Owners of small ferries, workboats and yachts are changing from diesel to battery drive. They need a steerable rim-drive thruster pod: a ducted propeller, driven at its rim, that hangs under the hull, pushes the boat and replaces the rudder. It must run for hours at full power in sea water of up to 30 °C, ahead or astern, among ropes, weed and sand.

The boat supplies the steering gear, the battery and the controller. The controller feeds three phases at 48 V nominal and up to 600 A, reads three Hall signals and a PT1000, and cuts power back at a motor temperature of 85 °C. The hull is glass fibre. The boat's leads must unplug inside it, and the propeller's bearings must be changeable with the pod on the boat.

The maker is a small marine-drive firm with machining, sheet metal, welding, presswork and winding. Its suppliers cast, forge, mould, print, extrude, plate and build electronics.

| Target or limit | Value |
|---|---|
| Motor power and speed | 15 kW at 1,700 rpm |
| Torque for 10 s | 130 N m |
| Thrust ahead | 1,910 N |
| Steering range | at least 140° each way, leads protected |
| Torque from the boat's steering gear | 120 N m at most |
| Steering gear's pin | 12 mm, 200 to 300 mm from the steering axis |
| Depth under the hull's skin | 410 mm at most |
| Width of the duct | 320 mm at most |
| Round opening in the hull | 200 mm at most |
| Height above the skin, without plugs | 440 mm at most |
| Sweep inside the boat | 470 mm radius at most |
| Mass | 37 kg at most |
| Sealing | IP68 at 5 m |
| Volume | 150 a year |
| Works cost | 4,500 US dollars at most |

# The design

I start at the propeller. 15 kW at 1,700 rpm (178 rad/s) is 84 N m, and short bursts ask for 130. The thrust of 1,910 N acts 219 mm under the hull's skin, so it also bends whatever holds the pod.

**A ring motor on 48 volts**

A hub on a central shaft would allow small bearings, but ropes wind round a shaft and its struts block the water. I hang five blades inward from a band instead and leave a 33 mm opening in the middle. The price is bearings as large as the propeller.

The duct is 290 mm wide and the band's bore 202 mm. At the 320 mm limit the blades could grow by 30 mm, but so would the whole ring of iron, copper and aluminium, and mass is already the tightest limit.

The rotor carries 28 magnets, 4 mm thick, on a 5 mm steel yoke. Between magnets and teeth lie 0.8 mm of glass and epoxy, 1.2 mm of water and 1 mm of resin.

The stator has 24 teeth, 50 mm long. Each coil has eight turns of four 1.5 mm wires; a phase has two coils in series and four such pairs in parallel. I estimate 320 A and 19.5 V a phase at full load, against 48/√6 = 19.6 V available. Nine turns would need about 22 V. Seven would draw 366 A, and the sockets I can buy carry 350 A. So it is eight, with almost no voltage to spare.

A one-piece core leaves about 4 mm between the tooth shoes, too little for a needle that lays four wires. It also wastes sheet: 24 teeth of about 410 mm² are 9,800 mm² of iron out of a 282 mm square, or 12 %. The cost aim settles it. Each tooth is its own segment, hooked to the next by a curved dovetail, and 2,400 sheets a pod, 360,000 a year, pay for one small die. Two segments are wound while swung open, then folded shut. Copper rings join the coils, with insulating board between them, and epoxy casts everything into the housing.

**Bearings that run on sea water**

Rolling bearings would need seals at about 236 mm diameter, where the surface moves at 178 × 0.118 = 21 m/s. That is too fast for nitrile lips, so the bearings run wet. At each end a hard-chromed 316 runner turns in a phenolic laminate journal with 0.3 mm of play a side, and its end face bears on a laminate thrust ring.

The thrust ring has 24 pads with about 6,600 mm² of face, so 1,910 N is 0.29 MPa. Each pad has a wedge 0.08 mm deep. I estimate a water film of only 5 µm, which no machined seat could match, so the ring lies on a 2.5 mm nitrile cushion that lets it settle to the runner. Water enters through a 0.8 mm slit, and the grooves behind it are wider and deeper than that, so grit that gets in can get out.

The rotor tube is 316, like the runners. The propeller is carbon-filled PA12, which doesn't corrode. Its blades span up to 82° of a 72° pitch, so they overlap and no straight mould opens. At 150 a year I have it sintered in one piece and then turn the band. Thrust ahead goes into a shoulder in the tube. Ten steel bushes under M5 screws take the torque, about 126 N each at 130 N m.

**320 amperes up a turning tube**

Three 95 mm² cables and a sensor lead rise through the stock. A 50 mm tube with a 5 mm wall would bear the bending at about 64 MPa, and the bare cables would just pass. But they are cast into the stator, so a tail damaged in the boat would write off the motor. I end them at sockets inside the stock's mouth. Plugs 32 mm across need the sockets on a 19 mm radius, and their 26 mm flanges then reach 32 mm from the axis. Hence a 65 mm bore and a 75 mm stock. This costs mass.

The stock turns in two bushes, 165 mm apart between their middles. Thrust loads the lower one with 1,910 × 407/165 = 4.7 kN and the upper with 2.8 kN. At the lower bush's middle the moment is 1,910 × 0.242 = 462 N m, or 22 MPa in the 80 mm foot. The lower bush is laminate and runs wet. Above it two lip seals with grease between them run on the foot, which is thicker so that their lips pass clear of the keyseat during assembly.

With friction of 0.15 the bushes take 0.15 × (4,710 × 0.040 + 2,800 × 0.0375) = 44 N m of the steering gear's 120. The rest is for seals and water. An arm clamped and keyed to the stock takes the 12 mm pin at 212, 266 or 297 mm, and ends round the last hole. It is investment cast, because milling it would start from a 13 kg block. A 12 mm pin in an arc under the seal carrier ends the travel at 160° each way, before the leads twist off.

Hull housing and lid are glass epoxy, at 1.9 g/cm³. In 316, at 8.0, they would weigh 4.4 kg more, and the pod 41.1 kg. The housing is turned from rolled tube and the lid from plate, so neither needs a mould; epoxy seals the cut fibres and glues the lid in. The upper bush's 2.8 kN bends the housing's 3.5 mm wall with 462 N m, or about 5 MPa, and loads the lid's 3,800 mm² of glue with 0.7 MPa. If the steering gear pushes its 120 N m against the stop, each of the carrier's three M12 screws takes 0.5 kN, or 4 MPa on its thread.

**Two metals in the sea**

The duct is aluminium to save mass; stock and flange are 316 for strength and wear. Joined directly, the steel would eat the aluminium. A 1 mm laminate shim, glass-epoxy bushes and glass-epoxy dowels keep them apart, and a zinc anode protects the duct. But 316 can pit in crevices in warm sea water, and is now cut off from the zinc: before release it needs its own anode or a super duplex grade. Six M8 screws at 10 N m give about 6 × 6.2 = 37 kN. Over the flange's 72 mm half-length that holds 2,700 N m, against 1,910 × 0.192 = 367 N m from thrust.

The socket's four screws pull on two steel bars inside the housing, not on the rings that hold the bearings. So a bearing comes out on the boat after six end-ring screws, four housing screws and one anode screw.

**Building it**

Nearly everything else is turned, milled or laser-cut, since 150 a year pays for few tools. The cables are fitted to their sockets on the bench and screwed to the stator, which is then cast. Saddle and socket follow, and are filled with epoxy. Then come the first bearing, the rotor, the second bearing, the propeller and the end rings. The stock is lowered over the cables, the hull housing slides over the stock, and collar and arm close the stack.

**Check against the brief**

- Power and speed: to be tested. The voltage margin is about 0.1 V a phase, so a low battery needs field weakening.
- 130 N m for 10 s: to be tested; I estimate 490 A, and the sockets take 500 A for a minute. The burst warms a cold winding by about 20 K. After hours at full power in 30 °C water the heat of 320 A is already carried off, so the burst adds 20 × (1 − 320²/490²) = 11 K to the 70 °C. That makes 81 °C, so near to 85 °C that the controller may cut it short. Unless a closer heat sum gives more room, the coils need thicker wire.
- Thrust: to be tested; I estimate about 2.0 kN.
- Steering range: met, 160° each way where at least 140° is asked. A single cylinder on the arm will use only part of it.
- Steering torque: to be tested under way.
- Pin: met, with three 12 mm holes at 212 to 297 mm, within 200 to 300.
- Depth: met, 369 of 410 mm with the anode.
- Duct width: met, 290 of 320 mm.
- Hull opening: met, 180 of 200 mm.
- Height above the skin: met, 369 of 440 mm.
- Sweep: met, 335 of 470 mm.
- Mass: not shown, as 0.3 kg to spare is within the estimate's error. The first pod must be weighed, and the arm lightened if it is over. I estimate 35.5 kg of pieces and 1.2 m of phase cable at about 1 kg a metre: 35.5 + 1.2 = 36.7 kg. An arm 87 mm longer and a stock 25 mm longer would make it 37.4 kg.
- IP68: to be tested at 5 m.
- 85 °C: to be tested; I estimate the winding 40 K above the water, so 70 °C.
- Unplugging inside the hull: met, the sockets end 365 mm above the skin.
- Bearing change on the boat: met for the fixed halves. The runners are shrunk on the rotor, which must come out if they wear; how to change them on the boat has to be worked out.
- Cost: not costed. The segmented core, sintered propeller, rolled yoke and cast arm serve it, but a priced parts list must still show 4,500 dollars or less.
- Hours among ropes, weed and sand: not shown. Sand finer than the 0.8 mm slit can reach the pads, whose wear must be worked out and tested, ahead and astern.

Weak spots remain. The thin water film is unproven, and the bearings must never run dry; the buyer has yet to be asked for a lock against it. Only 2.5 mm of stock wall lies under the keyseat, so the arm's M16 bolts stop at 40 N m. The seal carrier has 3.25 mm of acetal between the stop's arc and the bush, still to be worked out for the stop's 120/0.060 = 2.0 kN.

design.py (build123d, millimetres) builds the pieces and their assembly, and ends with product, the parts list, where each made piece names the folder of its shop programs. Its other words: bodies: what moves as one, the first standing still; joins: how the copies of a body hold; joints: a tree, each at 0 in the pose drawn; stops: copies that meet at the end of a range; cables: drawn only; order: each copy with the way it comes from, and how far; show: about six seconds of the product at work; stands: false if it is held, hung or bolted down; mounted: what a wall, door or bench holds; part_of: the larger machine; carries: the load of its use; yearly: how many are made in a year; spec: the ratings, loads, sizes and flows of such a product; drives: what moves each axis; tools: tool points with their payload. Part 1 of 3:

FILE: design.py
"""Steerable rim-drive pod, 15 kW at 48 V: a ducted ring motor with a hubless propeller on a rudder stock.

Pieces of the duct are built about their own Z, which points aft along the propeller's axis; their Y points up.
Turned pieces are lists of (radius, height) corners; a third number is a chamfer, or a fillet if it is negative.
"""

from functools import cache
from math import acos, atan2, copysign, cos, degrees, radians, sin, sqrt, tan

from build123d import *


# ---- Duct
AXIS_Z = 150
DUCT_R, DUCT_LENGTH, SHELL_LENGTH = 145, 207, 147
SHELL_END, NOSE = SHELL_LENGTH / 2, DUCT_LENGTH / 2
LEAD_IN, EDGE_BREAK = 0.5, 0.3
RING_SCREW_R, RING_SCREW_SEAT = 127, SHELL_END + 13
RING_SCREW_ANGLES = (0, 54, 126, 180, 234, 306)
OUTLET_COUNTERBORE, OUTLET_BOWL, INLET_COUNTERBORE = 18, 3, 11
SLEEVE_D, SLEEVE_HOLE, SLEEVE_FLANGE_D, SLEEVE_FLANGE = 8.7, 9.2, 10.5, 1.5  # sleeves take the ring screws' 5 kN, which would crush acetal
SLEEVE_LENGTH = RING_SCREW_SEAT - SHELL_END
SHELL_SCREW_Z, SHELL_SCREW_ANGLES, ANODE_ANGLE = 55, (28, 152, 208, 332), 270
SINK = 0.3  # countersunk heads lie this far under the surface
ANODE_LENGTH, ANODE_WIDTH, ANODE_THICK = 132, 32, 5  # sacrificial strip under the duct
BOND_PAD_D, BOND_PAD_DEPTH, ANODE_WASHER_D, ANODE_WASHER = 12, 0.7, 10, 0.6  # bare spot faces, in which toothed washers join the anode to the housing

# ---- Stator: 24 segments of one tooth, wound before they are joined; 8 turns each, two coils in series and four pairs in parallel a phase, in star
TEETH, SHEETS, SHEET = 24, 100, 0.5
CORE_END, CORE_Z = SHEETS * SHEET / 2, -6  # the core lies ahead of the middle, which leaves the phase rings their room
CORE_BORE_R, CORE_R, CORE_SEAT_R, CORE_STOP_R = 119.5, 140, 140.15, 139
TOOTH_WIDTH, SHOE_WIDTH, SHOE_TOP, SLOT_TOP = 12, 27, 121, 133
HOOK_R, HOOK_WIDTH, HOOK_ARC, HOOK_PLAY, JOINT_CORNER = 3.3, 2, 45, 0.05, 0.25  # a curved dovetail joins each segment to the next
NOTCH_WIDTH, NOTCH_R, CORE_PIN_D, CORE_PIN_LENGTH, CORE_PIN_Z = 4.2, 136.8, 4, 8, -15
LINER, COIL_BUILD, FIRST_TOOTH = 0.3, 8.7, 75
COIL_END = CORE_END + LINER + COIL_BUILD
CORE_FORE, CORE_AFT, COIL_FORE, COIL_AFT = CORE_Z - CORE_END, CORE_Z + CORE_END, CORE_Z - COIL_END, CORE_Z + COIL_END
BUS_BORE_R, BUS_R, BUS_THICK, INSULATOR, INSULATOR_LAP = 120.5, 127, 2, 1, 0.5
SIDE_BUS_Z = COIL_AFT + INSULATOR
MIDDLE_BUS_Z = SIDE_BUS_Z + BUS_THICK + INSULATOR
BUS_END = MIDDLE_BUS_Z + 2 * BUS_THICK + INSULATOR
STAR_BORE_R, STAR_RUN_OUT = 126.5, 2.5
TAIL_D, TAIL_R, TAIL_PROUD, TAB_WIDTH, TAB_R, TAB_HOLE = 3.6, 130.5, 0.5, 8, 134.5, 4
POT_BORE_R, POT_END, POT_RUN_OUT = 118.5, 50, 3
RESIN_KEY_R, RESIN_KEY_WIDTH, RESIN_KEY_Z = 141.5, 1.5, (44.5, 47.5)  # two grooves at each wet end: the resin shrinks onto the rib between them
RESIN_KEYS = [sorted((s * z, s * (z + RESIN_KEY_WIDTH))) for s in (1, -1) for z in RESIN_KEY_Z]

# ---- Phase terminals: a tapped block on each ring, and a post through the housing, on which the cable's lug is screwed
TERMINAL_WIDTH, TERMINAL_LENGTH, TERMINAL_HEIGHT, TERMINAL_TOP, TERMINAL_PITCH = 12, 10, 8, 136.5, 20
TERMINAL_Z, TERMINAL_FOOT = SIDE_BUS_Z + TERMINAL_LENGTH / 2, TERMINAL_TOP - TERMINAL_HEIGHT
FORK_WIDTH, FORK_GAP, FORK_HEIGHT = 16, TERMINAL_WIDTH + 0.2, 5
POST_D, POST_LENGTH, WASHER_D, WASHER = 12, 12.5, 14, 1.5
PALM_WIDTH, PALM, BARREL_D, BARREL_OFFSET, BARREL_FROM, BARREL_TO = 17, 3.5, 17, 25, 13, 32
SLOT_WIDTH, SLOT_LENGTH, SLOT_RADIUS = 60, 18, 6.5  # it leaves 3 mm of resin round blocks and posts
PHASE_D = 18

# ---- Sensors: each Hall latch lies in the slot mouth between the two coils of one phase, where that phase's field and the rotor's change sign together
HALL_ANGLES, HALL_R, HALL_WIDTH, HALL_LENGTH, HALL_THICK = (52.5, 82.5, 112.5), 120.5, 4.1, 3.2, 1.5
LEG, LEG_PITCH, LEG_HOLE, LEG_R, LEG_CRANK = 0.4, 1.27, 0.75, 122.5, (5, 8)
BOARD_BORE_R, BOARD_R, BOARD_ARC, BOARD_THICK, BOARD_ROOM, BOARD_PLAY = 120, 125.5, (57, 132), 1.6, 1.5, 0.3
EAR_R, EAR_ARC = 138, (94, 101)
BOARD_Z = COIL_FORE - INSULATOR
PROBE_D, PROBE_LENGTH, PROBE_R, PROBE_ANGLE, PROBE_PAD_R, PROBE_PAD_ANGLE = 3, 12, 123.5, 135, 122.75, 120.5
SENSOR_D, SENSOR_R, SENSOR_LEAN, SENSOR_STRAIGHT, SENSOR_BEND_R, SENSOR_HOLE, SENSOR_HOLE_Z = 5, 135, 30, 32, 30, 11, -34

# ---- Rotor and its water-lubricated bearings
POLES, MAGNET_LENGTH, MAGNET_ANGLE, MAGNET_R = 28, 60, 10.5, 116.5
TUBE_BORE_R, CHANNEL_R, RUNNER_SEAT_R, ROTOR_R = 106.2, 107.4, 109.5, 117.3
YOKE_BORE_R, YOKE_THICK, YOKE_ANGLE = 107.5, 5, 179.5
YOKE_R = YOKE_BORE_R + YOKE_THICK
CHANNEL_END, LAND_END, TUBE_END = MAGNET_LENGTH / 2 + 3.5, POT_END, 60
CHANNEL = (CORE_Z - CHANNEL_END, CORE_Z + CHANNEL_END)
JOURNAL_R, JOURNAL_PLAY, RUNNER_END, END_FLOAT = 118, 0.3, 63, 0.4  # room for the laminate to swell
BEARING_R, BEARING_BOND, BEARING_BACK = 122, 0.1, 68.5
THRUST_FACE, THRUST_BORE_R, THRUST_THICK = RUNNER_END + END_FLOAT, 106.7, 3.6
CUSHION_R, CUSHION_WIDTH, CUSHION, CUSHION_PLAY = 114.8, 5, 2.5, 0.3  # 1910 N press it 0.27 mm, so a seat that waves 0.06 mm shifts a pad's share by 11 %
CUSHION_Z = THRUST_FACE + THRUST_THICK
LANDS, GROOVE_WIDTH, GROOVE_DEPTH = 24, 5, 2
WEDGE_LENGTH, WEDGE_DEPTH = 18, 0.08  # at 1700 rpm a pad floats its share of 1910 N on 5 um of water, new or worn by 0.05 mm
MOUNT_R, MOUNT_PLAY, MOUNT_BORE_R = 141, 0.08, 106.5
GROOVE_END_R, GROOVE_FLOOR = JOURNAL_R + JOURNAL_PLAY + GROOVE_DEPTH - GROOVE_WIDTH / 2, RUNNER_END + END_FLOAT / 2 + GROOVE_DEPTH
BEARING_PINS, BEARING_PIN_D, BEARING_PIN_LENGTH = 3, 4, 8
GRIT_SLIT, LIP_WIDTH, LIP_END = 0.8, 1.6, RUNNER_END - 2.5  # water enters by this slit, and every way behind it is wider, so what gets in gets through
LIP_R = TUBE_BORE_R - GRIT_SLIT
PRESS = 0.04  # on the radius; each of these fits stops on a shoulder

# ---- Propeller
PROP_R, BAND_BORE_R, BAND_END, BLADES, BLADE_ANGLE, BLADE_EDGE = 106, 101, 62, 5, -96, 1.6
REBATE_R, REBATE_Z, SHOULDER_R, SHOULDER_Z = LIP_R - LIP_WIDTH - 1.2, LIP_END - 2, 104.5, -55.5  # the band clears the end rings' lips, and thrusts ahead on a shoulder in the tube
PROP_SCREW_ROWS = ((13, 35.5), (-13, -45))  # angle from the blade, and aft
PROP_BUSH_D, PROP_BUSH_LENGTH, PROP_BUSH_FOOT_D = 13, 5, 10  # steel bushes take the screws' preload, and drive the band as pins
PROP_BUSH_TOP_R = sqrt(TUBE_BORE_R ** 2 - (PROP_BUSH_FOOT_D / 2) ** 2) - PROP_BUSH_LENGTH
# At the bollard and 1700 rpm the blades take 78 N m; with 6 N m of drag in gap and bearings, that is the motor's 15 kW.
# radius, trailing edge (angle, aft), leading edge (angle, aft), camber (the belly lies ahead), thickness; the last rows swell into the root fillet
BLADE_ROWS = [
    (16.5, -15, 0, 0, -14, 1, 3.3),
    (18.5, -25, 10, 9, -23, 1.5, 3.6),
    (22.5, -33, 19, 20, -32, 2, 4),
    (30, -42, 29, 30, -43, 2.5, 4.5),
    (42, -46, 36, 36, -48, 3, 5),
    (56, -45, 34, 36, -49, 4, 6),
    (71, -40, 30, 31, -45, 4.5, 7),
    (85, -36.5, 27, 27, -41, 4.5, 8),
    (94, -34.5, 26, 25.5, -39, 4.5, 9.5),
    (99, -34, 26, 25, -39, 4.5, 12),
    (102, -35, 27, 26, -40, 4.5, 17),
]

# ---- Neck: saddle, socket and flange share one oblong outline
NECK_WIDTH, NECK_LENGTH, NECK_FLAT, NECK_SEAM = 106, 144, 66, 0.5
SADDLE_TOP, SOCKET_HEIGHT, GASKET, FLANGE_HEIGHT = AXIS_Z + DUCT_R + 2, 44, 1, 21
SOCKET_TOP = SADDLE_TOP + SOCKET_HEIGHT
FLANGE_Z = SOCKET_TOP + GASKET
FLANGE_TOP = FLANGE_Z + FLANGE_HEIGHT
PLATE_LENGTH, PLATE_WIDTH, PLATE_THICK, PLATE_PLAY, PLATE_SCREW_Y = 62, 16, 1, 0.4, 23
WAY_WIDTH, WAY_LENGTH, WAY_CORNER, WAY_HEIGHT, WAY_R, PLUG_TOP = 74, 98, 10, 16, 35, SOCKET_TOP - 2  # terminal room and cable way
CORD, GLAND_WIDTH, GLAND_DEPTH, NECK_RING = 4, 5.5, 3.1, 78  # O-rings of 4 mm cord, squeezed 22 %
NECK_GLAND_R = NECK_RING / 2 + GLAND_WIDTH
SOCKET_SCREW_X, SOCKET_SCREW_Y, SOCKET_COUNTERBORE, M8_HEAD_ROOM, SOCKET_WASHER = 17, 58, 11, 14, 0.8
ANCHOR_LENGTH, ANCHOR_WIDTH, ANCHOR_Y, ANCHOR_PLAY, ANCHOR_CORNER = 50, 15, 130.5, 0.5, 5  # bars inside the housing take the neck's screws
SOCKET_SCREWS = [(i * SOCKET_SCREW_X, j * SOCKET_SCREW_Y) for i in (-1, 1) for j in (-1, 1)]
FLANGE_SCREWS = [(x, j * y) for j in (-1, 1) for x, y in ((-35.5, 44.5), (0, 62), (35.5, 44.5))]
FLANGE_COUNTERBORE, FLANGE_COUNTERBORE_D, FLANGE_HOLE, FLANGE_WASHER = 12, 17, 10.2, 1.6
BARRIER_D, BARRIER_BORE, BARRIER_LENGTH, BARRIER_COLLAR_D, BARRIER_COLLAR = 10, 8.3, 9.5, 16.5, 1.5  # insulating bushes keep the screws off the flange
BARRIER_Z = FLANGE_TOP - FLANGE_COUNTERBORE
DOWELS, DOWEL_D, DOWEL_SLIP, DOWEL_LENGTH, DOWEL_HOLE = [(-45, -22), (45, 22)], 5, 5.1, 12, 8
BARRIER_DOWEL_D = DOWEL_D + 0.04  # glass epoxy gives, so it is ground tighter than a steel dowel
SADDLE_DOWELS = [(x, -y) for x, y in DOWELS]
SADDLE_HOLE_AT, SADDLE_SLOT_AT = SADDLE_DOWELS
SADDLE_SLOT_LENGTH = 6.5  # one dowel locates the saddle; the other stands in a slot and only clocks it
WELD_ROOM_D, WELD_ROOM, STOCK_SEAT = 92, 5, 5  # the stock stands on a shoulder, and is welded in a recess on the sea's side

# ---- Stock and hull housing
STOCK_R, STOCK_PLAY, STOCK_BORE_R, STOCK_TOP, BUSH_PLAY = 37.5, 0.05, 32.5, 738, 0.15
HULL_R, HULL_Z, HULL_HEIGHT = 90, 369, 192
HULL_TOP = HULL_Z + HULL_HEIGHT
FOOT_R, FOOT_TOP, FOOT_LEAD_IN = 40, HULL_Z + 70, 15  # the lip seals run on a thicker foot, so that they pass clear of keyseat and screw marks
FOOT_BORE_TOP = FOOT_TOP - 15  # the foot is bored as wide as the cable way, and leads the contact carrier's O-ring in
FACE_GROOVES, FACE_GROOVE_WIDTH, FACE_GROOVE_DEPTH = (62.5, 71.5), 5.5, 3.1
HULL_BOLTS, HULL_BOLT_R, HULL_BOLT_ANGLE = 5, 54, 14  # under the collar
HULL_SCREW_Z, HULL_SCREW_ANGLES = 29.5, (105, 210, 330)  # uneven, so that carrier and steering stop fit one way only
HULL_WALL, HULL_SEAT_R, HULL_SEAT, RIM_R, RIM = 3.5, 76, 37, 84, 18  # inside of the housing
LID_R, LID_RIM, LID_BOSS_R, HULL_ROOF = 87.5, 7, 62, 12  # the lid is glued in flush
MARK_R, MARK_D, MARK_DEPTH = 87, 2.5, 0.5  # a dot in the housing's foot marks ahead
GLAND_R, GLAND_FROM, GLAND_TO = 74.5, 41, 51  # the upper O-ring's bore is so much smaller that the ring clears the set screws' holes
CARRIER_RINGS = ((160, RIM_R, 10), (142, GLAND_R, 46))  # O-ring, its bore's radius, height: one under the set screws and one over them
SEAL_R, SEAL_WIDTH, SPACER, CARRIER_NECK_R, CARRIER_LIP = 50, 10, 6, 58, 5  # DIN 3760 80 x 100 x 10
STEERING = 160
STOP_R, STOP_ANGLE, STOP_D, STOP_LENGTH, STOP_HOLE, STOP_TRACK, STOP_DEPTH = 60, 74, 12, 28, 14, 13.5, 10  # a pin in an arc keeps the boat's leads from twisting off
STOP_ARC = STEERING - degrees((STOP_TRACK - STOP_D) / 2 / STOP_R)
LOWER_BUSH, LOWER_FLANGE_R, LOWER_FLANGE, LOWER_RELIEF = 40, 53, 5.5, 7  # its bore is relieved beside the weld
UPPER_BUSH_R, UPPER_FLANGE_R, UPPER_FLANGE = 42.5, 48, 4
SEAL_STACK = LOWER_BUSH + 2 * SEAL_WIDTH + SPACER
COLLAR_R, COLLAR_HEIGHT, COLLAR_CHAMFER, COLLAR_Z = 62, 22, 3, HULL_TOP + UPPER_FLANGE
COLLAR_SCREW_Z, DOG_ANGLES, POINT_ANGLES = COLLAR_Z + COLLAR_HEIGHT / 2, (90, 270), (0, 180)
DOG_SEAT_R, DOG_SEAT_D, DOG_LENGTH, DOG_SCREW_LENGTH = 37, 10.5, 2.5, 16  # a dog screw's shoulder seats on a spot face in the full wall; its dog stays off the floor
DOG_FLOOR_R = DOG_SEAT_R - DOG_LENGTH - 0.3
COLLAR_SINK, HULL_SINK = 13, 13.6
DOG_HOLE, HULL_DOG_HOLE, HULL_DOG_DEPTH = 7.3, 8.8, 7  # blind holes for the set screws' dog points
COLLAR_HOLES, COLLAR_HOLE_R = 8, 50  # M8 fixing holes in the collar's top
CONTACT_TOP, CONTACT_HEIGHT, CONTACT_RIM_R = STOCK_TOP - 16, 18, STOCK_BORE_R - 0.2  # the leads end at sockets just under the stock's rim; the plugs' bodies stand above it
CONTACT_Z = CONTACT_TOP - CONTACT_HEIGHT
CONTACT_RING, CONTACT_CORD, CONTACT_GLAND_WIDTH, CONTACT_GLAND_DEPTH, CONTACT_GLAND_Z = 60, 2.5, 3.4, 2, 5
CONTACT_SCREW_ANGLES, CONTACT_SCREW_Z, CONTACT_SCREW_R, CONTACT_SCREW_HOLE, CONTACT_SCREW_LENGTH, DRAW_TAP = (0, 180), 12, 29.3, 5.2, 8, 9
DRAIN_D, DRAIN_ANGLE, DRAIN_Z = 6, 150, CONTACT_TOP + 2.5  # it empties the mouth down to the carrier's top, 12 mm under the sockets' mouths
POWER_THREAD, SIGNAL_THREAD, PANEL_PLAY, PANEL_NUT, PANEL_FLAT = 20, 10, 0.2, 5, 0.45  # a socket's flat lies 0.45 of its thread from the axis
PANEL_THREAD_END, SHROUD_HEIGHT, TAIL_LENGTH = CONTACT_HEIGHT + PANEL_NUT + 3, 12, 32
POWER_R, POWER_ANGLES, SIGNAL_R, SIGNAL_ANGLE = 19, (330, 210, 90), 24, 30  # room for power plugs 32 across
LAY_FROM, LAY_ANGLE = FLANGE_TOP + 90, 90  # the leads swing round the bore and back, which leaves them 10 mm to spare
KEY_WIDTH, KEY_HEIGHT, KEY_LENGTH, KEY_SEAT, KEY_FLOOR, KEY_Z = 12, 6, 50, 50.2, 35, 620  # low parallel key for a tube

# ---- Rudder arm
ARM_Z, HUB_R, HUB_HEIGHT, SLIT = COLLAR_Z + COLLAR_HEIGHT, 58.5, 99, 5
LUG_R, LUG_LENGTH, LUG_Y, LUG_Z, LUG_BLEND, BOLT_HOLE = 18.5, 118, -48, (21, 79), 3, 17
ARM_TOP, ARM_ROOT_R, ARM_REACH, ARM_TIP_R = HUB_HEIGHT - 1.5, 58, 297, 38.2  # the tip is round the last pin hole
ARM_ROOT_DEPTH, ARM_DEPTH, ARM_KNEE = 54, 22, 165
ARM_STOCK, BORE_AS_CAST = 1, STOCK_R - 1
ARM_ROUND = 1  # on the cast edges under the lever and round its pad
SLIT_AS_CAST, SLIT_CAST_DEPTH, SLIT_BLEND = SLIT - 1, 6, 2
PAD_R, PAD_HEIGHT, PIN_HOLES, PIN_HOLE = 22, 1.5, (212, 266, 297), 12
POCKET_FROM, POCKET_TO, POCKET_WIDTH, POCKET_ROOF = 66, 186, 72, 12

# ---- Threads: pitch, clearance hole, countersunk head
PITCH = {4: 0.7, 5: 0.8, 6: 1, 8: 1.25, 10: 1.5, 12: 1.75}
FINE_PITCH = {POWER_THREAD: 1.5, SIGNAL_THREAD: 0.75}
CLEAR = {4: 4.5, 5: 5.5, 6: 6.4, 8: 9}
CORE = {4: 3.3, 5: 4.2, 6: 5, 8: 6.8, 10: 8.5, 12: 10.2}
SUNK_HEAD = {5: 11.2}
RING_TAP, FLANGE_TAP, PLATE_TAP, COLLAR_TAP = 14, 20, 9.5, 12

# ---- Turned sections
SHELL = [(DUCT_R, -SHELL_END, 0.3), (DUCT_R, SHELL_END, 0.3), (MOUNT_R, SHELL_END, LEAD_IN), (MOUNT_R, POT_END), (CORE_SEAT_R, POT_END),
         (CORE_SEAT_R, CORE_FORE), (CORE_STOP_R, CORE_FORE), (CORE_STOP_R, -POT_END), (MOUNT_R, -POT_END), (MOUNT_R, -SHELL_END, LEAD_IN)]
MOUNT = [(MOUNT_R - MOUNT_PLAY, POT_END, LEAD_IN), (MOUNT_R - MOUNT_PLAY, SHELL_END, LEAD_IN), (MOUNT_BORE_R, SHELL_END, LEAD_IN), (MOUNT_BORE_R, CUSHION_Z + CUSHION),
         (CUSHION_R + CUSHION_PLAY, CUSHION_Z + CUSHION), (CUSHION_R + CUSHION_PLAY, BEARING_BACK), (BEARING_R, BEARING_BACK), (BEARING_R, POT_END, 1)]
BEARING = [(BEARING_R - BEARING_BOND, POT_END + 0.5, 0.3), (BEARING_R - BEARING_BOND, BEARING_BACK, 1), (JOURNAL_R + JOURNAL_PLAY, BEARING_BACK), (JOURNAL_R + JOURNAL_PLAY, POT_END + 0.5, 1)]
THRUST = [(JOURNAL_R, THRUST_FACE), (JOURNAL_R, CUSHION_Z, LEAD_IN), (THRUST_BORE_R, CUSHION_Z, LEAD_IN), (THRUST_BORE_R, THRUST_FACE)]
RUNNER = [(JOURNAL_R, LAND_END, 0.3), (JOURNAL_R, RUNNER_END, LEAD_IN), (TUBE_BORE_R, RUNNER_END, 0.3), (TUBE_BORE_R, TUBE_END + 0.2), (RUNNER_SEAT_R, TUBE_END + 0.2),
          (RUNNER_SEAT_R, LAND_END, 0.8)]
_TUBE_HALF = [(ROTOR_R, LAND_END, LEAD_IN), (RUNNER_SEAT_R + PRESS, LAND_END), (RUNNER_SEAT_R + PRESS, TUBE_END, LEAD_IN), (TUBE_BORE_R, TUBE_END, LEAD_IN)]
_SHOULDER = [(TUBE_BORE_R, SHOULDER_Z), (SHOULDER_R, SHOULDER_Z, 0.3), (SHOULDER_R, -REBATE_Z, 0.3), (TUBE_BORE_R, -REBATE_Z)]
TUBE = _TUBE_HALF + _SHOULDER + [(r, -z, *c) for r, z, *c in reversed(_TUBE_HALF)]
BAND = [(REBATE_R, -BAND_END), (REBATE_R, SHOULDER_Z), (PROP_R, SHOULDER_Z, LEAD_IN), (PROP_R, REBATE_Z, LEAD_IN), (REBATE_R, REBATE_Z), (REBATE_R, BAND_END),
        (BAND_BORE_R, BAND_END, -1), (BAND_BORE_R, -BAND_END, -1)]
PROP_BUSH = [(PROP_BUSH_D / 2 + PRESS, 0), (0, 0), (0, -PROP_BUSH_LENGTH), (PROP_BUSH_D / 2 + PRESS, -PROP_BUSH_LENGTH, (PROP_BUSH_D - PROP_BUSH_FOOT_D) / 2 + PRESS)]
THROAT_R, SPIGOT_R, SPIGOT_END = BAND_BORE_R + 0.5, MOUNT_BORE_R - 0.15, BAND_END + 2.5  # the gap feeds the bearings with water, and outlasts their pads
_RING_BACK = [(THROAT_R, SPIGOT_END, LEAD_IN), (LIP_R - LIP_WIDTH, SPIGOT_END), (LIP_R - LIP_WIDTH, LIP_END, 0.3), (LIP_R, LIP_END, 0.3), (LIP_R, GROOVE_FLOOR),
              (SPIGOT_R, GROOVE_FLOOR, LEAD_IN), (SPIGOT_R, SHELL_END), (DUCT_R, SHELL_END, 0.3)]
POT = [(POT_BORE_R, -POT_END, POT_RUN_OUT), (CORE_STOP_R, -POT_END), (CORE_STOP_R, CORE_AFT), (CORE_SEAT_R, CORE_AFT), (CORE_SEAT_R, POT_END), (POT_BORE_R, POT_END, POT_RUN_OUT)]
OUTLET = [*_RING_BACK, (DUCT_R, NOSE, -29), (112, NOSE, -3), (THROAT_R, BAND_END + 5)]
INLET = [*_RING_BACK, (DUCT_R, SHELL_END + 7, -30), (137, NOSE, -7), (107, NOSE, -22), (THROAT_R, BAND_END + 8)]  # bell mouth
SLEEVE = [(SLEEVE_D / 2, 0, 0.2), (SLEEVE_D / 2, SLEEVE_LENGTH - SLEEVE_FLANGE), (SLEEVE_FLANGE_D / 2, SLEEVE_LENGTH - SLEEVE_FLANGE), (SLEEVE_FLANGE_D / 2, SLEEVE_LENGTH),
          (0, SLEEVE_LENGTH), (0, 0)]
STOCK = [(FOOT_R - STOCK_PLAY, FLANGE_Z + STOCK_SEAT, LEAD_IN), (FOOT_R - STOCK_PLAY, FOOT_TOP, -5),
         (STOCK_R - STOCK_PLAY, FOOT_TOP + (FOOT_R - STOCK_R) / tan(radians(FOOT_LEAD_IN))), (STOCK_R - STOCK_PLAY, STOCK_TOP, 0.8), (STOCK_BORE_R, STOCK_TOP, LEAD_IN),
         (STOCK_BORE_R, FOOT_BORE_TOP + (WAY_R - STOCK_BORE_R) / tan(radians(FOOT_LEAD_IN))), (WAY_R, FOOT_BORE_TOP), (WAY_R, FLANGE_Z + STOCK_SEAT, LEAD_IN)]
HULL = [(HULL_R, 0, 0.8), (HULL_R, HULL_HEIGHT, 0.8), (LID_R, HULL_HEIGHT), (LID_R, HULL_HEIGHT - LID_RIM), (HULL_R - HULL_WALL, HULL_HEIGHT - LID_RIM), (HULL_R - HULL_WALL, GLAND_TO, -2),
        (GLAND_R, GLAND_TO), (GLAND_R, GLAND_FROM), (HULL_SEAT_R, HULL_SEAT), (HULL_SEAT_R, RIM, 1.5), (RIM_R, RIM), (RIM_R, 3), (RIM_R + 1, 0)]
LID = [(LID_R - 0.05, -LID_RIM, LEAD_IN), (LID_R - 0.05, 0), (UPPER_BUSH_R, 0, 1), (UPPER_BUSH_R, -HULL_ROOF, 0.3), (LID_BOSS_R, -HULL_ROOF, LEAD_IN), (LID_BOSS_R, -LID_RIM, -2)]
CARRIER_R = HULL_SEAT_R - 0.1
CARRIER = [(RIM_R - 0.15, 0, LEAD_IN), (RIM_R - 0.15, RIM, LEAD_IN), (CARRIER_R, RIM), (CARRIER_R, HULL_SEAT - 1), (GLAND_R - 0.1, GLAND_FROM - 1),
           (GLAND_R - 0.1, GLAND_TO + 1, 1), (CARRIER_NECK_R, GLAND_TO + 1, -3), (CARRIER_NECK_R, SEAL_STACK + CARRIER_LIP, 1), (FOOT_R + 2.5, SEAL_STACK + CARRIER_LIP, LEAD_IN),
           (FOOT_R + 2.5, SEAL_STACK), (SEAL_R, SEAL_STACK), (SEAL_R, 0, 1)]
LOWER = [(LOWER_FLANGE_R, -LOWER_FLANGE, LEAD_IN), (LOWER_FLANGE_R, 0), (SEAL_R + PRESS, 0), (SEAL_R + PRESS, LOWER_BUSH, 1), (FOOT_R + BUSH_PLAY, LOWER_BUSH, 1),
         (FOOT_R + BUSH_PLAY, LOWER_RELIEF), (FOOT_R + 1, LOWER_RELIEF - 3), (FOOT_R + 1, -LOWER_FLANGE, 1)]
UPPER = [(UPPER_BUSH_R + PRESS, -HULL_ROOF, 1), (UPPER_BUSH_R + PRESS, 0), (UPPER_FLANGE_R, 0), (UPPER_FLANGE_R, UPPER_FLANGE, 0.3), (STOCK_R + BUSH_PLAY, UPPER_FLANGE, LEAD_IN),
         (STOCK_R + BUSH_PLAY, -HULL_ROOF, 1)]
GREASE_RING = [(SEAL_R - 0.1, 0, LEAD_IN), (SEAL_R - 0.1, SPACER, LEAD_IN), (SEAL_R - 5, SPACER, LEAD_IN), (SEAL_R - 5, 0, LEAD_IN)]
COLLAR = [(COLLAR_R, 0, COLLAR_CHAMFER), (COLLAR_R, COLLAR_HEIGHT, COLLAR_CHAMFER), (STOCK_R, COLLAR_HEIGHT, LEAD_IN), (STOCK_R, 0, LEAD_IN)]
CONTACT = [(CONTACT_RIM_R, 0, 0.3), (CONTACT_RIM_R, CONTACT_HEIGHT, LEAD_IN), (0, CONTACT_HEIGHT), (0, 0)]
CAST_BORE = [(0, -ARM_STOCK), (BORE_AS_CAST, -ARM_STOCK), (BORE_AS_CAST, HUB_HEIGHT - ARM_STOCK - LEAD_IN), (STOCK_R + LEAD_IN, HUB_HEIGHT), (0, HUB_HEIGHT)]  # its flare outlasts the boring as a chamfer
POST = [(POST_D / 2, 0, 0.2), (POST_D / 2, POST_LENGTH, 0.2), (0, POST_LENGTH), (0, 0)]

ON_FLOOR = (Align.CENTER, Align.CENTER, Align.MIN)


def polar(r, angle):
    return r * cos(radians(angle)), r * sin(radians(angle))


def turned_by(point, angle):
    c, s = polar(1, angle)
    return point[0] * c - point[1] * s, point[0] * s + point[1] * c


def outline(corners):
    """The closed outline as (x, y, radius): the radius of the arc that leads there, positive if it turns left, or 0 for a line."""
    points = []
    for before, (x, y, *size), after in zip(corners[-1:] + corners[:-1], corners, corners[1:] + corners[:1]):
        if not size:
            points.append((x, y, 0))
            continue
        back, on = (Vector(p[0] - x, p[1] - y).normalized() for p in (before, after))
        fillet_r = max(-size[0], 0)
        run = fillet_r / tan(acos(back.dot(on)) / 2) if fillet_r else size[0]
        points += [(x + back.X * run, y + back.Y * run, 0), (x + on.X * run, y + on.Y * run, copysign(fillet_r, on.cross(back).Z))]
    return points


def figure(corners, plane=Plane.XZ):
    """The sketch of an outline, by default as a half section to revolve about Z."""
    points = outline(corners)
    with BuildSketch(plane, mode=Mode.PRIVATE) as sketch:
        with BuildLine():
            for start, (x, y, radius) in zip(points[-1:] + points[:-1], points):
                if radius:
                    RadiusArc(start[:2], (x, y), -radius)
                else:
                    Line(start[:2], (x, y))
        make_face()
    return sketch.sketch


def ring_section(inner, outer, low, high):
    return figure([(inner, low), (outer, low), (outer, high), (inner, high)])


def sector(inner, outer, start, end):
    with BuildSketch(mode=Mode.PRIVATE) as sketch:
        with BuildLine():
            for r in (inner, outer):
                CenterArc((0, 0), r, start, end - start)
            for angle in (start, end):
                Line(polar(inner, angle), polar(outer, angle))
        make_face()
    return sketch.sketch


def radial(r, angle, z, outward=True):
    """A place on a cylinder about Z, with its own Z along the radius."""
    x, y = polar(1, angle)
    return Location(Plane((r * x, r * y, z), x_dir=(0, 0, 1), z_dir=(x, y, 0) if outward else (-x, -y, 0)))


def drill_depth(d, thread):
    return thread + 3 * PITCH[d]


def drilled(d, depth, thread=0, major=0, point=140):
    """A blind hole down from z = 0 with the drill's point, and its thread at the major diameter."""
    mouth = [(major / 2, 0), (major / 2, -thread), (d / 2, -thread)] if thread else [(d / 2, 0)]
    with BuildPart(mode=Mode.PRIVATE) as hole:
        revolve(figure([(0, 0), *mouth, (d / 2, -depth), (0, -depth - d / 2 * tan(radians(90 - point / 2)))]), Axis.Z)
    return hole.part


def tapped(d, thread):
    return drilled(CORE[d], drill_depth(d, thread), thread, d)


def countersunk(d, depth, bore=0):
    """A hole down from z = 0 for an ISO 10642 screw whose head lies SINK lower."""
    rim, r = SUNK_HEAD[d] / 2 + SINK, (bore or CLEAR[d]) / 2
    with BuildPart(mode=Mode.PRIVATE) as hole:
        revolve(figure([(0, 1), (rim + 1, 1), (r, r - rim), (r, -depth), (0, -depth)]), Axis.Z)
    return hole.part


# ---------------------------------------------------------------- duct
SENSOR_X, SENSOR_Y = polar(SENSOR_R, HALL_ANGLES[1])


def make_stator_housing():
    """It is left bare under the anode's washers and under the anchor bars, by which the anode's current reaches the neck."""
    with BuildPart() as part:
        revolve(figure(SHELL), Axis.Z)
        for edges in RESIN_KEYS:
            revolve(ring_section(CORE_STOP_R, RESIN_KEY_R, *edges), Axis.Z, mode=Mode.SUBTRACT)
        with Locations(*[radial(DUCT_R, a, s * SHELL_SCREW_Z) for a in SHELL_SCREW_ANGLES for s in (-1, 1)]):
            add(countersunk(5, 8), mode=Mode.SUBTRACT)
        with Locations(*[radial(DUCT_R, ANODE_ANGLE, s * SHELL_SCREW_Z) for s in (-1, 1)]):
            CounterBoreHole(CLEAR[5] / 2, BOND_PAD_D / 2, BOND_PAD_DEPTH, 8)
        with BuildSketch(Plane.XZ.offset(-DUCT_R)):
            with Locations(*SOCKET_SCREWS):
                Circle(CLEAR[8] / 2)
            with Locations((0, TERMINAL_Z)):
                RectangleRounded(SLOT_WIDTH, SLOT_LENGTH, SLOT_RADIUS)
            with Locations((SENSOR_X, SENSOR_HOLE_Z)):
                Circle(SENSOR_HOLE / 2)
            with Locations((0, CORE_PIN_Z)):
                Circle(CORE_PIN_D / 2)
        extrude(amount=12, mode=Mode.SUBTRACT)
    return part.part


def slot_corners():
    """The winding slot about the X axis, open toward the bore."""
    half = 180 / TEETH
    side = [(CORE_BORE_R - 4, -SHOE_WIDTH / 2), (SHOE_TOP, -SHOE_WIDTH / 2), (SHOE_TOP, -TOOTH_WIDTH / 2), (SLOT_TOP, -TOOTH_WIDTH / 2)]
    upper = [turned_by(p, half) for p in side]
    return [*upper, (SLOT_TOP / cos(radians(half)), 0), *[(x, -y) for x, y in reversed(upper)]]


def notch_corners():
    """The keyway in the back of each tooth, by which its sheets are stacked and the winder holds it; the top one clocks the core."""
    return [(r, s * NOTCH_WIDTH / 2) for r, s in ((NOTCH_R, -1), (CORE_R + 2, -1), (CORE_R + 2, 1), (NOTCH_R, 1))]


TOOTH_STEP = 360 / TEETH
SLOT_ANGLES = [(k + 0.5) * TOOTH_STEP for k in range(TEETH)]


@cache
def core_face():
    """The ring that the segments make, with its joints filled."""
    with BuildSketch(mode=Mode.PRIVATE) as sketch:
        Circle(CORE_R)
        Circle(CORE_BORE_R, mode=Mode.SUBTRACT)
        with PolarLocations(0, TEETH, SLOT_ANGLES[0]):
            add(figure(slot_corners(), Plane.XY), mode=Mode.SUBTRACT)
        with PolarLocations(0, TEETH):
            add(figure(notch_corners(), Plane.XY), mode=Mode.SUBTRACT)
    return sketch.sketch


def joint_place(side):
    """The back edge of a segment's joint, with X along the radius: the hook's side is 1, the groove's -1."""
    return Rot(0, 0, side * TOOTH_STEP / 2) * Pos(CORE_R, 0)


def hook(play=0):
    """An arc about the joint's back edge: two segments swing open about that edge, but a closed ring of them can't part."""
    with BuildSketch(mode=Mode.PRIVATE) as sketch:
        with BuildLine(mode=Mode.PRIVATE) as middle:
            CenterArc((0, 0), HOOK_R, 180, -HOOK_ARC)
        SlotArc(middle.edge(), HOOK_WIDTH + 2 * play)
    return sketch.sketch


def make_lamination():
    """One sheet of a segment: a tooth with its share of the yoke. The segments butt in the middle of the slots."""
    with BuildPart() as part:
        with BuildSketch() as sketch:
            add(core_face())
            add(sector(CORE_BORE_R - 1, CORE_R + 1, -TOOTH_STEP / 2, TOOTH_STEP / 2), mode=Mode.INTERSECT)
            add(joint_place(1) * hook())
            add(joint_place(-1) * hook(HOOK_PLAY), mode=Mode.SUBTRACT)
            fillet([corner for corner in sketch.vertices() if abs(abs(degrees(atan2(corner.Y, corner.X))) - TOOTH_STEP / 2) < 0.01], JOINT_CORNER)
        extrude(amount=SHEET)
    return part.part


def round_tooth(angle, r, inner, outer):
    """The section, at that radius, of a wrap about the tooth at that angle, from inner to outer off its iron."""
    with BuildSketch(Plane(radial(r, angle, 0)), mode=Mode.PRIVATE) as sketch:
        for offset_by, mode in ((outer, Mode.ADD), (inner, Mode.SUBTRACT)):
            size = 2 * (CORE_END + offset_by), TOOTH_WIDTH + 2 * offset_by
            if offset_by > LINER:
                RectangleRounded(*size, COIL_BUILD, mode=mode)
            else:
                Rectangle(*size, mode=mode)
    return sketch.sketch


COIL_HEIGHT = SLOT_TOP - SHOE_TOP - 2 * LINER


def make_slot_liner():
    """Wrapped round the tooth, with a cheek folded out against the shoe and one against the yoke: no wire touches iron."""
    with BuildPart() as part:
        extrude(round_tooth(0, SHOE_TOP, 0, LINER), SLOT_TOP - SHOE_TOP)
        for r in (SHOE_TOP, SLOT_TOP - LINER):
            extrude(round_tooth(0, r, 0, LINER + COIL_BUILD), LINER)
    return part.part


def make_coil_pair():
    """Two coils wound in turn from one bundle: one end goes aft to a phase ring, the other forward to the star ring; neighbouring pairs are wound in opposite senses.

    They are wound while their two segments stand open; as these fold shut, the link bows into the room between the coils' ends.
    """
    with BuildPart() as part:
        for angle, way, tail in ((0, 1, BUS_END - COIL_AFT), (TOOTH_STEP, -1, INSULATOR + BUS_THICK)):
            extrude(round_tooth(angle, SHOE_TOP + LINER, LINER, LINER + COIL_BUILD), COIL_HEIGHT)
            with BuildSketch(Plane.XY.offset(way * (COIL_END - 1))):
                with Locations(polar(TAIL_R, angle)):
                    Circle(TAIL_D / 2)
            extrude(amount=way * (1 + tail + TAIL_PROUD))
        with Locations(Rot(0, 0, TOOTH_STEP / 2) * Pos((SHOE_TOP + SLOT_TOP) / 2, 0, 3 - CORE_END) * Rot(90, 0, 0)):
            Cylinder(TAIL_D / 2, 8)
    return part.part


PAIR_STEP, PAIRS = 2 * TOOTH_STEP, TEETH // 2
SIDE_TABS, MIDDLE_TABS = ([FIRST_TOOTH + PAIR_STEP * k for k in range(first, PAIRS, 3)] for first in (0, 2))
STAR_HOLES = [FIRST_TOOTH + TOOTH_STEP + PAIR_STEP * k for k in range(PAIRS)]


def bus_ring(tabs, thick, tongue_x=None, holes=True, lap=0):
    """A ring with a pierced tab for each coil's tail, and a forked tongue for its terminal block."""
    with BuildPart() as part:
        with BuildSketch():
            Circle(BUS_R + lap)
            with Locations(*[Rot(0, 0, a) for a in tabs]):
                Rectangle(TAB_R, TAB_WIDTH, align=(Align.MIN, Align.CENTER))
            if tongue_x is not None:
                with Locations((tongue_x, 0)):
                    Rectangle(FORK_WIDTH, TERMINAL_FOOT + FORK_HEIGHT, align=(Align.CENTER, Align.MIN))
                with Locations((tongue_x, TERMINAL_FOOT)):
                    Rectangle(FORK_GAP, FORK_HEIGHT, align=(Align.CENTER, Align.MIN), mode=Mode.SUBTRACT)
            Circle(BUS_BORE_R - lap, mode=Mode.SUBTRACT)
            if holes:
                with Locations(*[polar(TAIL_R, a) for a in tabs]):
                    Circle(TAB_HOLE / 2, mode=Mode.SUBTRACT)
        extrude(amount=thick)
    return part.part


def make_middle_phase_ring(holes=True):
    return bus_ring(MIDDLE_TABS, BUS_THICK, 0, holes)


def make_side_phase_ring(holes=True):
    return bus_ring(SIDE_TABS, BUS_THICK, TERMINAL_PITCH, holes)


def make_ring_insulator(holes=True):
    """It stands proud of the copper, and hangs on tails that are not brazed beside it."""
    # This and the star insulator are mica board
    return bus_ring(MIDDLE_TABS, INSULATOR, None, holes, INSULATOR_LAP)


def star_arc(thick, holes):
    """It is open where the Hall board's ear passes."""
    with BuildPart() as part:
        with BuildSketch():
            add(sector(STAR_BORE_R, TAB_R, STAR_HOLES[0] - STAR_RUN_OUT, STAR_HOLES[-1] + STAR_RUN_OUT))
            if holes:
                with Locations(*[polar(TAIL_R, a) for a in STAR_HOLES]):
                    Circle(TAB_HOLE / 2, mode=Mode.SUBTRACT)
        extrude(amount=thick)
    return part.part


def make_star_ring(holes=True):
    return star_arc(BUS_THICK, holes)


def make_star_insulator(holes=True):
    return star_arc(INSULATOR, holes)

def make_terminal_block():
    """Brazed into the fork of its ring's tongue, in a jig that sets the three blocks in a row."""
    with BuildPart() as part:
        Box(TERMINAL_WIDTH, TERMINAL_LENGTH, TERMINAL_HEIGHT, align=(Align.CENTER, Align.CENTER, Align.MAX))
        Hole(6 / 2)
    return part.part


def make_terminal_post():
    with BuildPart() as part:
        revolve(figure(POST), Axis.Z)
        Hole(CLEAR[6] / 2)
    return part.part


def slot_face():
    with BuildSketch(mode=Mode.PRIVATE) as sketch:
        RectangleRounded(SLOT_WIDTH, SLOT_LENGTH, SLOT_RADIUS)
    return sketch.sketch


def board_face(play=0):
    with BuildSketch(mode=Mode.PRIVATE) as sketch:
        add([sector(BOARD_BORE_R, BOARD_R, *BOARD_ARC), sector(BOARD_BORE_R, EAR_R, *EAR_ARC)])
        fillet([corner for corner in sketch.vertices() if any((Vector(corner) - Vector(polar(BOARD_R, a))).length < 0.1 for a in EAR_ARC)], 1)
        if play:
            offset(amount=play)
    return sketch.sketch


def make_hall_board():
    """It hangs on the legs of the three latches, and has the pads where the sensor lead and the PT1000 meet."""
    with BuildPart() as part:
        extrude(board_face(), BOARD_THICK, dir=(0, 0, 1))
        with Locations(*[turned_by((LEG_R, k * LEG_PITCH), 180 - a) for a in HALL_ANGLES for k in (-1, 0, 1)]):
            Hole(LEG_HOLE / 2)
    return part.part


def make_hall_latch():
    """A flat TO-92 case, its end level with the core's; the legs are cranked out to the board."""
    out, (start, end), tip = LEG_R - HALL_R, LEG_CRANK, BOARD_Z - BOARD_THICK - CORE_FORE - 0.5
    centre_line = [(0, 0), (0, -start), (out, -end), (out, tip)]
    leg = figure([(x - LEG / 2, z) for x, z in centre_line] + [(x + LEG / 2, z) for x, z in reversed(centre_line)])
    with BuildPart() as part:
        Box(HALL_THICK, HALL_WIDTH, HALL_LENGTH, align=ON_FLOOR)
        for k in (-1, 0, 1):
            extrude(Pos(0, k * LEG_PITCH) * leg, LEG / 2, both=True)
    return part.part


def make_temperature_probe():
    with BuildPart() as part:
        Cylinder(PROBE_D / 2, PROBE_LENGTH, rotation=(90, 0, 0))
    return part.part


FORWARD, UPRIGHT = Rot(0, 180, 0), Rot(-90, 0, 0)
CORE_PIN_PLACE = radial(DUCT_R - CORE_PIN_LENGTH, 90, CORE_PIN_Z)
PAIR_PLACES = [Pos(0, 0, CORE_Z) * Rot(0, 0, FIRST_TOOTH + PAIR_STEP * k) for k in range(PAIRS)]
TOOTH_PLACES = [Pos(0, 0, CORE_Z) * Rot(0, 0, FIRST_TOOTH + TOOTH_STEP * k) for k in range(TEETH)]
SIDE_RING_PLACES, MIDDLE_RING_PLACE = [Pos(0, 0, SIDE_BUS_Z), Pos(0, 0, BUS_END) * FORWARD], Pos(0, 0, MIDDLE_BUS_Z)
INSULATOR_PLACES = [Pos(0, 0, COIL_AFT + k * (INSULATOR + BUS_THICK)) * Rot(0, 0, -k * PAIR_STEP) for k in range(3)]
STAR_INSULATOR_PLACE, STAR_RING_PLACE = Pos(0, 0, BOARD_Z), Pos(0, 0, BOARD_Z - BUS_THICK)
TERMINAL_PLACES = [Pos(k * TERMINAL_PITCH, TERMINAL_TOP, TERMINAL_Z) * UPRIGHT for k in (1, -1, 0)]
BOARD_PLACE = Pos(0, 0, BOARD_Z) * FORWARD
# The latches are 60 electrical degrees apart; the middle one faces outward, which makes it 120.
HALL_PLACES = [Rot(0, 0, a) * Pos(HALL_R, 0, CORE_FORE) for a in HALL_ANGLES]
PROBE_Z = COIL_FORE - PROBE_D / 2
PROBE_PLACE = Rot(0, 0, PROBE_ANGLE) * Pos(PROBE_R, 0, PROBE_Z)
PROBE_LEAD = [(*turned_by((PROBE_R, -PROBE_LENGTH / 2), PROBE_ANGLE), PROBE_Z), (*polar(PROBE_PAD_R, PROBE_PAD_ANGLE), BOARD_Z - BOARD_THICK - 1.2)]
SENSOR_PLACE = Pos(SENSOR_X, SENSOR_Y, BOARD_Z + SENSOR_D / 2) * Rot(SENSOR_LEAN, 0, 0) * UPRIGHT


def make_stator_resin():
    """Epoxy cast under vacuum round a mandrel, and keyed into the housing at both wet ends.

    Winding, rings, blocks and posts lie 3 mm or more from the housing in this one casting, so water that crept along the bore would still meet no phase.
    Its bore is flared at the ends, where the bearings' grooves run out.
    """
    # It also fills the play that is drawn round the core, the tails, the leads, the probe and the board's parts
    with BuildPart() as slot:
        extrude(TERMINAL_PLACES[-1] * slot_face(), POST_LENGTH, dir=(0, 1, 0))
        Cylinder(DUCT_R, DUCT_LENGTH, mode=Mode.INTERSECT)
    with BuildPart() as part:
        revolve(figure(POT), Axis.Z)
        for edges in RESIN_KEYS:
            revolve(ring_section(CORE_STOP_R, RESIN_KEY_R, *edges), Axis.Z)
        add(slot.part)
        extrude(TOOTH_PLACES[0] * core_face(), CORE_END, both=True, mode=Mode.SUBTRACT)
        for places, piece in ((TOOTH_PLACES, make_slot_liner()), (PAIR_PLACES, make_coil_pair()), (HALL_PLACES, make_hall_latch()),
                              (SIDE_RING_PLACES, make_side_phase_ring(holes=False)), ([MIDDLE_RING_PLACE], make_middle_phase_ring(holes=False)),
                              (INSULATOR_PLACES, make_ring_insulator(holes=False)), ([STAR_INSULATOR_PLACE], make_star_insulator(holes=False)),
                              ([STAR_RING_PLACE], make_star_ring(holes=False))):
            with Locations(*places):
                add(piece, mode=Mode.SUBTRACT)
        with Locations(*TERMINAL_PLACES):
            Box(FORK_GAP, TERMINAL_LENGTH, TERMINAL_HEIGHT, align=(Align.CENTER, Align.CENTER, Align.MAX), mode=Mode.SUBTRACT)
            Cylinder(POST_D / 2, POST_LENGTH, align=ON_FLOOR, mode=Mode.SUBTRACT)
        with Locations(CORE_PIN_PLACE * Pos(0, 0, NOTCH_R + CORE_PIN_LENGTH - DUCT_R)):
            Box(CORE_PIN_D + 1, NOTCH_WIDTH, CORE_PIN_LENGTH, align=ON_FLOOR, mode=Mode.SUBTRACT)
        extrude(BOARD_PLACE * board_face(BOARD_PLAY), BOARD_THICK + BOARD_ROOM, dir=(0, 0, -1), mode=Mode.SUBTRACT)
        with Locations(PROBE_PLACE):
            Box(PROBE_D, PROBE_LENGTH, PROBE_D, mode=Mode.SUBTRACT)
        start, end = map(Vector, PROBE_LEAD)
        with Locations(Plane((start + end) / 2, z_dir=end - start)):
            Cylinder(1.2, (end - start).length + 1, mode=Mode.SUBTRACT)
        with Locations(SENSOR_PLACE * Pos(0, 0, -0.5)):
            Cylinder(SENSOR_D / 2 + 0.3, 15, align=ON_FLOOR, mode=Mode.SUBTRACT)
    return part.part


def anchor_face():
    with BuildSketch(mode=Mode.PRIVATE) as sketch:
        Circle(MOUNT_R)
        with Locations((0, ANCHOR_Y)):
            Rectangle(ANCHOR_LENGTH, MOUNT_R, align=(Align.CENTER, Align.MIN), mode=Mode.INTERSECT)
    return sketch.sketch


def make_anchor_bar():
    """It lies against the housing's bore and takes two of the neck's screws, which clamp housing, saddle and socket together."""
    with BuildPart() as part:
        extrude(anchor_face(), ANCHOR_WIDTH / 2, both=True)
        with Locations(*[Pos(s * SOCKET_SCREW_X, MOUNT_R) * UPRIGHT for s in (-1, 1)]):
            Hole(8 / 2)
    return part.part


ANCHOR_NOTCH_END = SOCKET_SCREW_Y + ANCHOR_WIDTH / 2 + ANCHOR_PLAY


def anchor_notch():
    with BuildSketch(mode=Mode.PRIVATE) as sketch:
        with Locations((0, ANCHOR_Y - ANCHOR_PLAY)):
            RectangleRounded(ANCHOR_LENGTH + 2 * ANCHOR_CORNER + 2, 20, ANCHOR_CORNER + 1, align=(Align.CENTER, Align.MIN))
    return sketch.sketch


def make_mounting_ring():
    """Its notch passes the anchor bar, so that it slides out, with its bearing, once its own screws and the anode's are drawn."""
    with BuildPart() as part:
        revolve(figure(MOUNT), Axis.Z)
        extrude(anchor_notch(), ANCHOR_NOTCH_END, dir=(0, 0, 1), mode=Mode.SUBTRACT)
        with Locations(*[(*polar(RING_SCREW_R, a), SHELL_END) for a in RING_SCREW_ANGLES]):
            add(tapped(5, RING_TAP), mode=Mode.SUBTRACT)
        with Locations(*[radial(MOUNT_R, a, SHELL_SCREW_Z) for a in (*SHELL_SCREW_ANGLES, ANODE_ANGLE)]):
            Hole(5 / 2, 22)
        with Locations((0, 0, SHELL_END)), PolarLocations(JOURNAL_R, BEARING_PINS):
            Hole(BEARING_PIN_D / 2, BEARING_PIN_LENGTH)
    return part.part


def water_grooves(count, inner, outer, z):
    """Round-ended grooves along the radius; their ends' centres lie on the two radii."""
    with BuildSketch(Plane.XY.offset(z), mode=Mode.PRIVATE) as sketch:
        with PolarLocations((inner + outer) / 2, count):
            SlotCenterToCenter(outer - inner, GROOVE_WIDTH)
    return sketch.sketch


def make_fixed_bearing():
    """The journal: lands with a water groove between each two. Three grooves run right through and drop over the pins; it is bonded in its seat."""
    with BuildPart() as part:
        revolve(figure(BEARING), Axis.Z)
        for count, end in ((LANDS, GROOVE_FLOOR), (BEARING_PINS, BEARING_BACK)):
            extrude(water_grooves(count, THRUST_BORE_R, GROOVE_END_R, POT_END), end - POT_END, mode=Mode.SUBTRACT)
    return part.part


def make_thrust_ring():
    """Pads with a water groove between each two. It floats on its cushion, so it lies to the runner however the mounting ring bends; the pins keep its grooves in line with the journal's.

    Each pad rises from its groove the way the runner turns when it presses on this end: the fore ring ahead, the aft one astern.
    """
    with BuildPart() as wedge:
        extrude(figure([(0, THRUST_FACE), (0, THRUST_FACE + WEDGE_DEPTH), (-WEDGE_LENGTH, THRUST_FACE)], Plane.YZ), BEARING_R, dir=(1, 0, 0))
        revolve(ring_section(THRUST_BORE_R - 1, JOURNAL_R + 1, POT_END, BEARING_BACK), Axis.Z, mode=Mode.INTERSECT)
    with BuildPart() as part:
        revolve(figure(THRUST), Axis.Z)
        extrude(water_grooves(LANDS, THRUST_BORE_R - GROOVE_WIDTH, BEARING_R, THRUST_FACE), GROOVE_FLOOR - THRUST_FACE, mode=Mode.SUBTRACT)
        extrude(water_grooves(BEARING_PINS, JOURNAL_R, BEARING_R, THRUST_FACE), THRUST_THICK, mode=Mode.SUBTRACT)
        with Locations(*[Rot(0, 0, 360 / LANDS * k) * Pos(0, -GROOVE_WIDTH / 2) for k in range(LANDS)]):
            add(wedge.part, mode=Mode.SUBTRACT)
    return part.part


def make_thrust_cushion():
    """Soft nitrile, 50 Shore A, under the middle of the pads."""
    with BuildPart() as part:
        with BuildSketch():
            Circle(CUSHION_R)
            Circle(CUSHION_R - CUSHION_WIDTH, mode=Mode.SUBTRACT)
        extrude(amount=CUSHION)
    return part.part


def end_ring(section, counterbore):
    """Its spigot centres it in the mounting ring, and ends in a lip that reaches into the runner."""
    with BuildPart() as part:
        revolve(figure(section), Axis.Z)
        with Locations(*[(*polar(RING_SCREW_R, a), NOSE) for a in RING_SCREW_ANGLES]):
            CounterBoreHole(SLEEVE_HOLE / 2, counterbore / 2, NOSE - RING_SCREW_SEAT + SLEEVE_FLANGE)
    return part.part


def make_outlet_ring():
    """Its counterbores end in bowls."""
    with BuildPart() as part:
        add(end_ring(OUTLET, OUTLET_COUNTERBORE))
        fillet([edge for edge in part.edges().filter_by(GeomType.CIRCLE) if abs(edge.radius - OUTLET_COUNTERBORE / 2) < 0.01 and edge.center().Z < RING_SCREW_SEAT], OUTLET_BOWL)
    return part.part


def make_inlet_ring():
    return end_ring(INLET, INLET_COUNTERBORE)


def make_screw_sleeve():
    with BuildPart() as part:
        revolve(figure(SLEEVE), Axis.Z)
        Hole(CLEAR[5] / 2)
    return part.part


def make_anode():
    half, top = ANODE_LENGTH / 2, DUCT_R + ANODE_THICK
    with BuildPart() as part:
        revolve(figure([(DUCT_R, -half), (top, -half, 3.5), (top, half, 3.5), (DUCT_R, half)]), Axis.Z)
        with BuildSketch(Plane.XZ):
            RectangleRounded(ANODE_WIDTH, ANODE_LENGTH + 1, 10)
        extrude(amount=top, mode=Mode.INTERSECT)
        with Locations(*[radial(top, ANODE_ANGLE, s * SHELL_SCREW_Z) for s in (-1, 1)]):
            add(countersunk(5, 8), mode=Mode.SUBTRACT)
    return part.part


# ---------------------------------------------------------------- rotor
PROP_SCREWS = [(BLADE_ANGLE + 360 / BLADES * k + angle, z) for angle, z in PROP_SCREW_ROWS for k in range(BLADES)]
# The yoke's two seams lie under the middles of magnets, where no flux crosses.
MAGNET_PLACES = [Pos(0, 0, CORE_Z) * Rot(0, 0, 360 / POLES * k) for k in range(POLES)]
YOKE_PLACES = [Pos(0, 0, CORE_Z) * Rot(0, 0, a) for a in (90, 270)]


def make_rotor_tube():
    """One piece of 316, as are its runners and screws. Yoke and magnets lie sealed in its channel; the screws' holes pass through the lands beside it, which are drilled to balance the rotor."""
    with BuildPart() as part:
        revolve(figure(TUBE), Axis.Z)
        revolve(ring_section(CHANNEL_R, ROTOR_R, *CHANNEL), Axis.Z, mode=Mode.SUBTRACT)
        with Locations(*[radial(ROTOR_R, a, z) for a, z in PROP_SCREWS]):
            Hole(5 / 2, 13)
    return part.part


def make_yoke_shell():
    with BuildPart() as part:
        extrude(sector(YOKE_BORE_R, YOKE_R, -YOKE_ANGLE / 2, YOKE_ANGLE / 2), MAGNET_LENGTH / 2, both=True)
    return part.part


def make_magnet():
    with BuildPart() as part:
        revolve(Rot(0, 0, -MAGNET_ANGLE / 2) * ring_section(YOKE_R, MAGNET_R, -MAGNET_LENGTH / 2, MAGNET_LENGTH / 2), Axis.Z, MAGNET_ANGLE)
    return part.part


def make_rotor_resin():
    """Epoxy cast under vacuum into a bandage of glass roving, which holds the magnets at speed; it ends level with the lands."""
    # It also fills the bond line under the yoke and the yoke's seams
    with BuildPart() as part:
        revolve(ring_section(CHANNEL_R, ROTOR_R, *CHANNEL), Axis.Z)
        revolve(ring_section(CHANNEL_R, YOKE_R, CORE_Z - MAGNET_LENGTH / 2, CORE_Z + MAGNET_LENGTH / 2), Axis.Z, mode=Mode.SUBTRACT)
        with Locations(*MAGNET_PLACES):
            add(make_magnet(), mode=Mode.SUBTRACT)
    return part.part


def make_runner():
    """The turning side of a water bearing: journal and thrust face are plain, ground and hard chromed. It is shrunk on the tube, of the same steel, so that its grip stays when warm."""
    with BuildPart() as part:
        revolve(figure(RUNNER), Axis.Z)
    return part.part


def blade_section(r, tail_angle, tail_z, nose_angle, nose_z, camber, thickness):
    """Six edges of a cambered section wrapped on its radius; both ends are round, and alike for running astern."""
    tail, nose, count = Vector(r * radians(tail_angle), tail_z), Vector(r * radians(nose_angle), nose_z), 6
    along = (nose - tail).normalized()
    across, half_chord = Vector(0, 0, 1).cross(along), (nose - tail).length / 2 - BLADE_EDGE

    def wrapped(points, ways):
        tangents = [Vector(-way.X * sin(p.X / r), way.X * cos(p.X / r), way.Y) for way, p in zip(ways, (points[0], points[-1]))]
        return Edge.make_spline([Vector(r * cos(p.X / r), r * sin(p.X / r), p.Y) for p in points], tangents, parameters=list(range(len(points))), scale=False)

    edges = []
    for side in (1, -1):
        belly = side * (thickness / 2 - BLADE_EDGE) - camber
        steps = [side * (2 * k / count - 1) for k in range(count + 1)]
        face = [(tail + nose) / 2 + along * half_chord * c + across * (side * BLADE_EDGE + belly * (1 - c * c)) for c in steps]
        slopes = [(along * half_chord - across * 2 * belly * c) * side * 2 / count for c in (steps[0], steps[-1])]
        first, last = (tail, nose)[::side]
        rise, run = across * side * 1.66 * BLADE_EDGE, [way.normalized() * 1.66 * BLADE_EDGE for way in slopes]
        edges += [wrapped([first, face[0]], [rise, run[0]]), wrapped(face, slopes), wrapped([face[-1], last], [run[1], -rise])]
    return edges


def eased(rows, steps):
    """More rows between the given ones, on smooth curves through them."""
    rows = [[2 * a - b for a, b in zip(*rows[:2])], *rows, [2 * b - a for a, b in zip(*rows[-2:])]]
    between = [[b + t * (c - a + t * (2 * a - 5 * b + 4 * c - d + t * (3 * (b - c) + d - a))) / 2 for a, b, c, d in zip(*rows[k:k + 4])]
               for k in range(len(rows) - 3) for t in (step / steps for step in range(steps))]
    return [*between, rows[-2]]
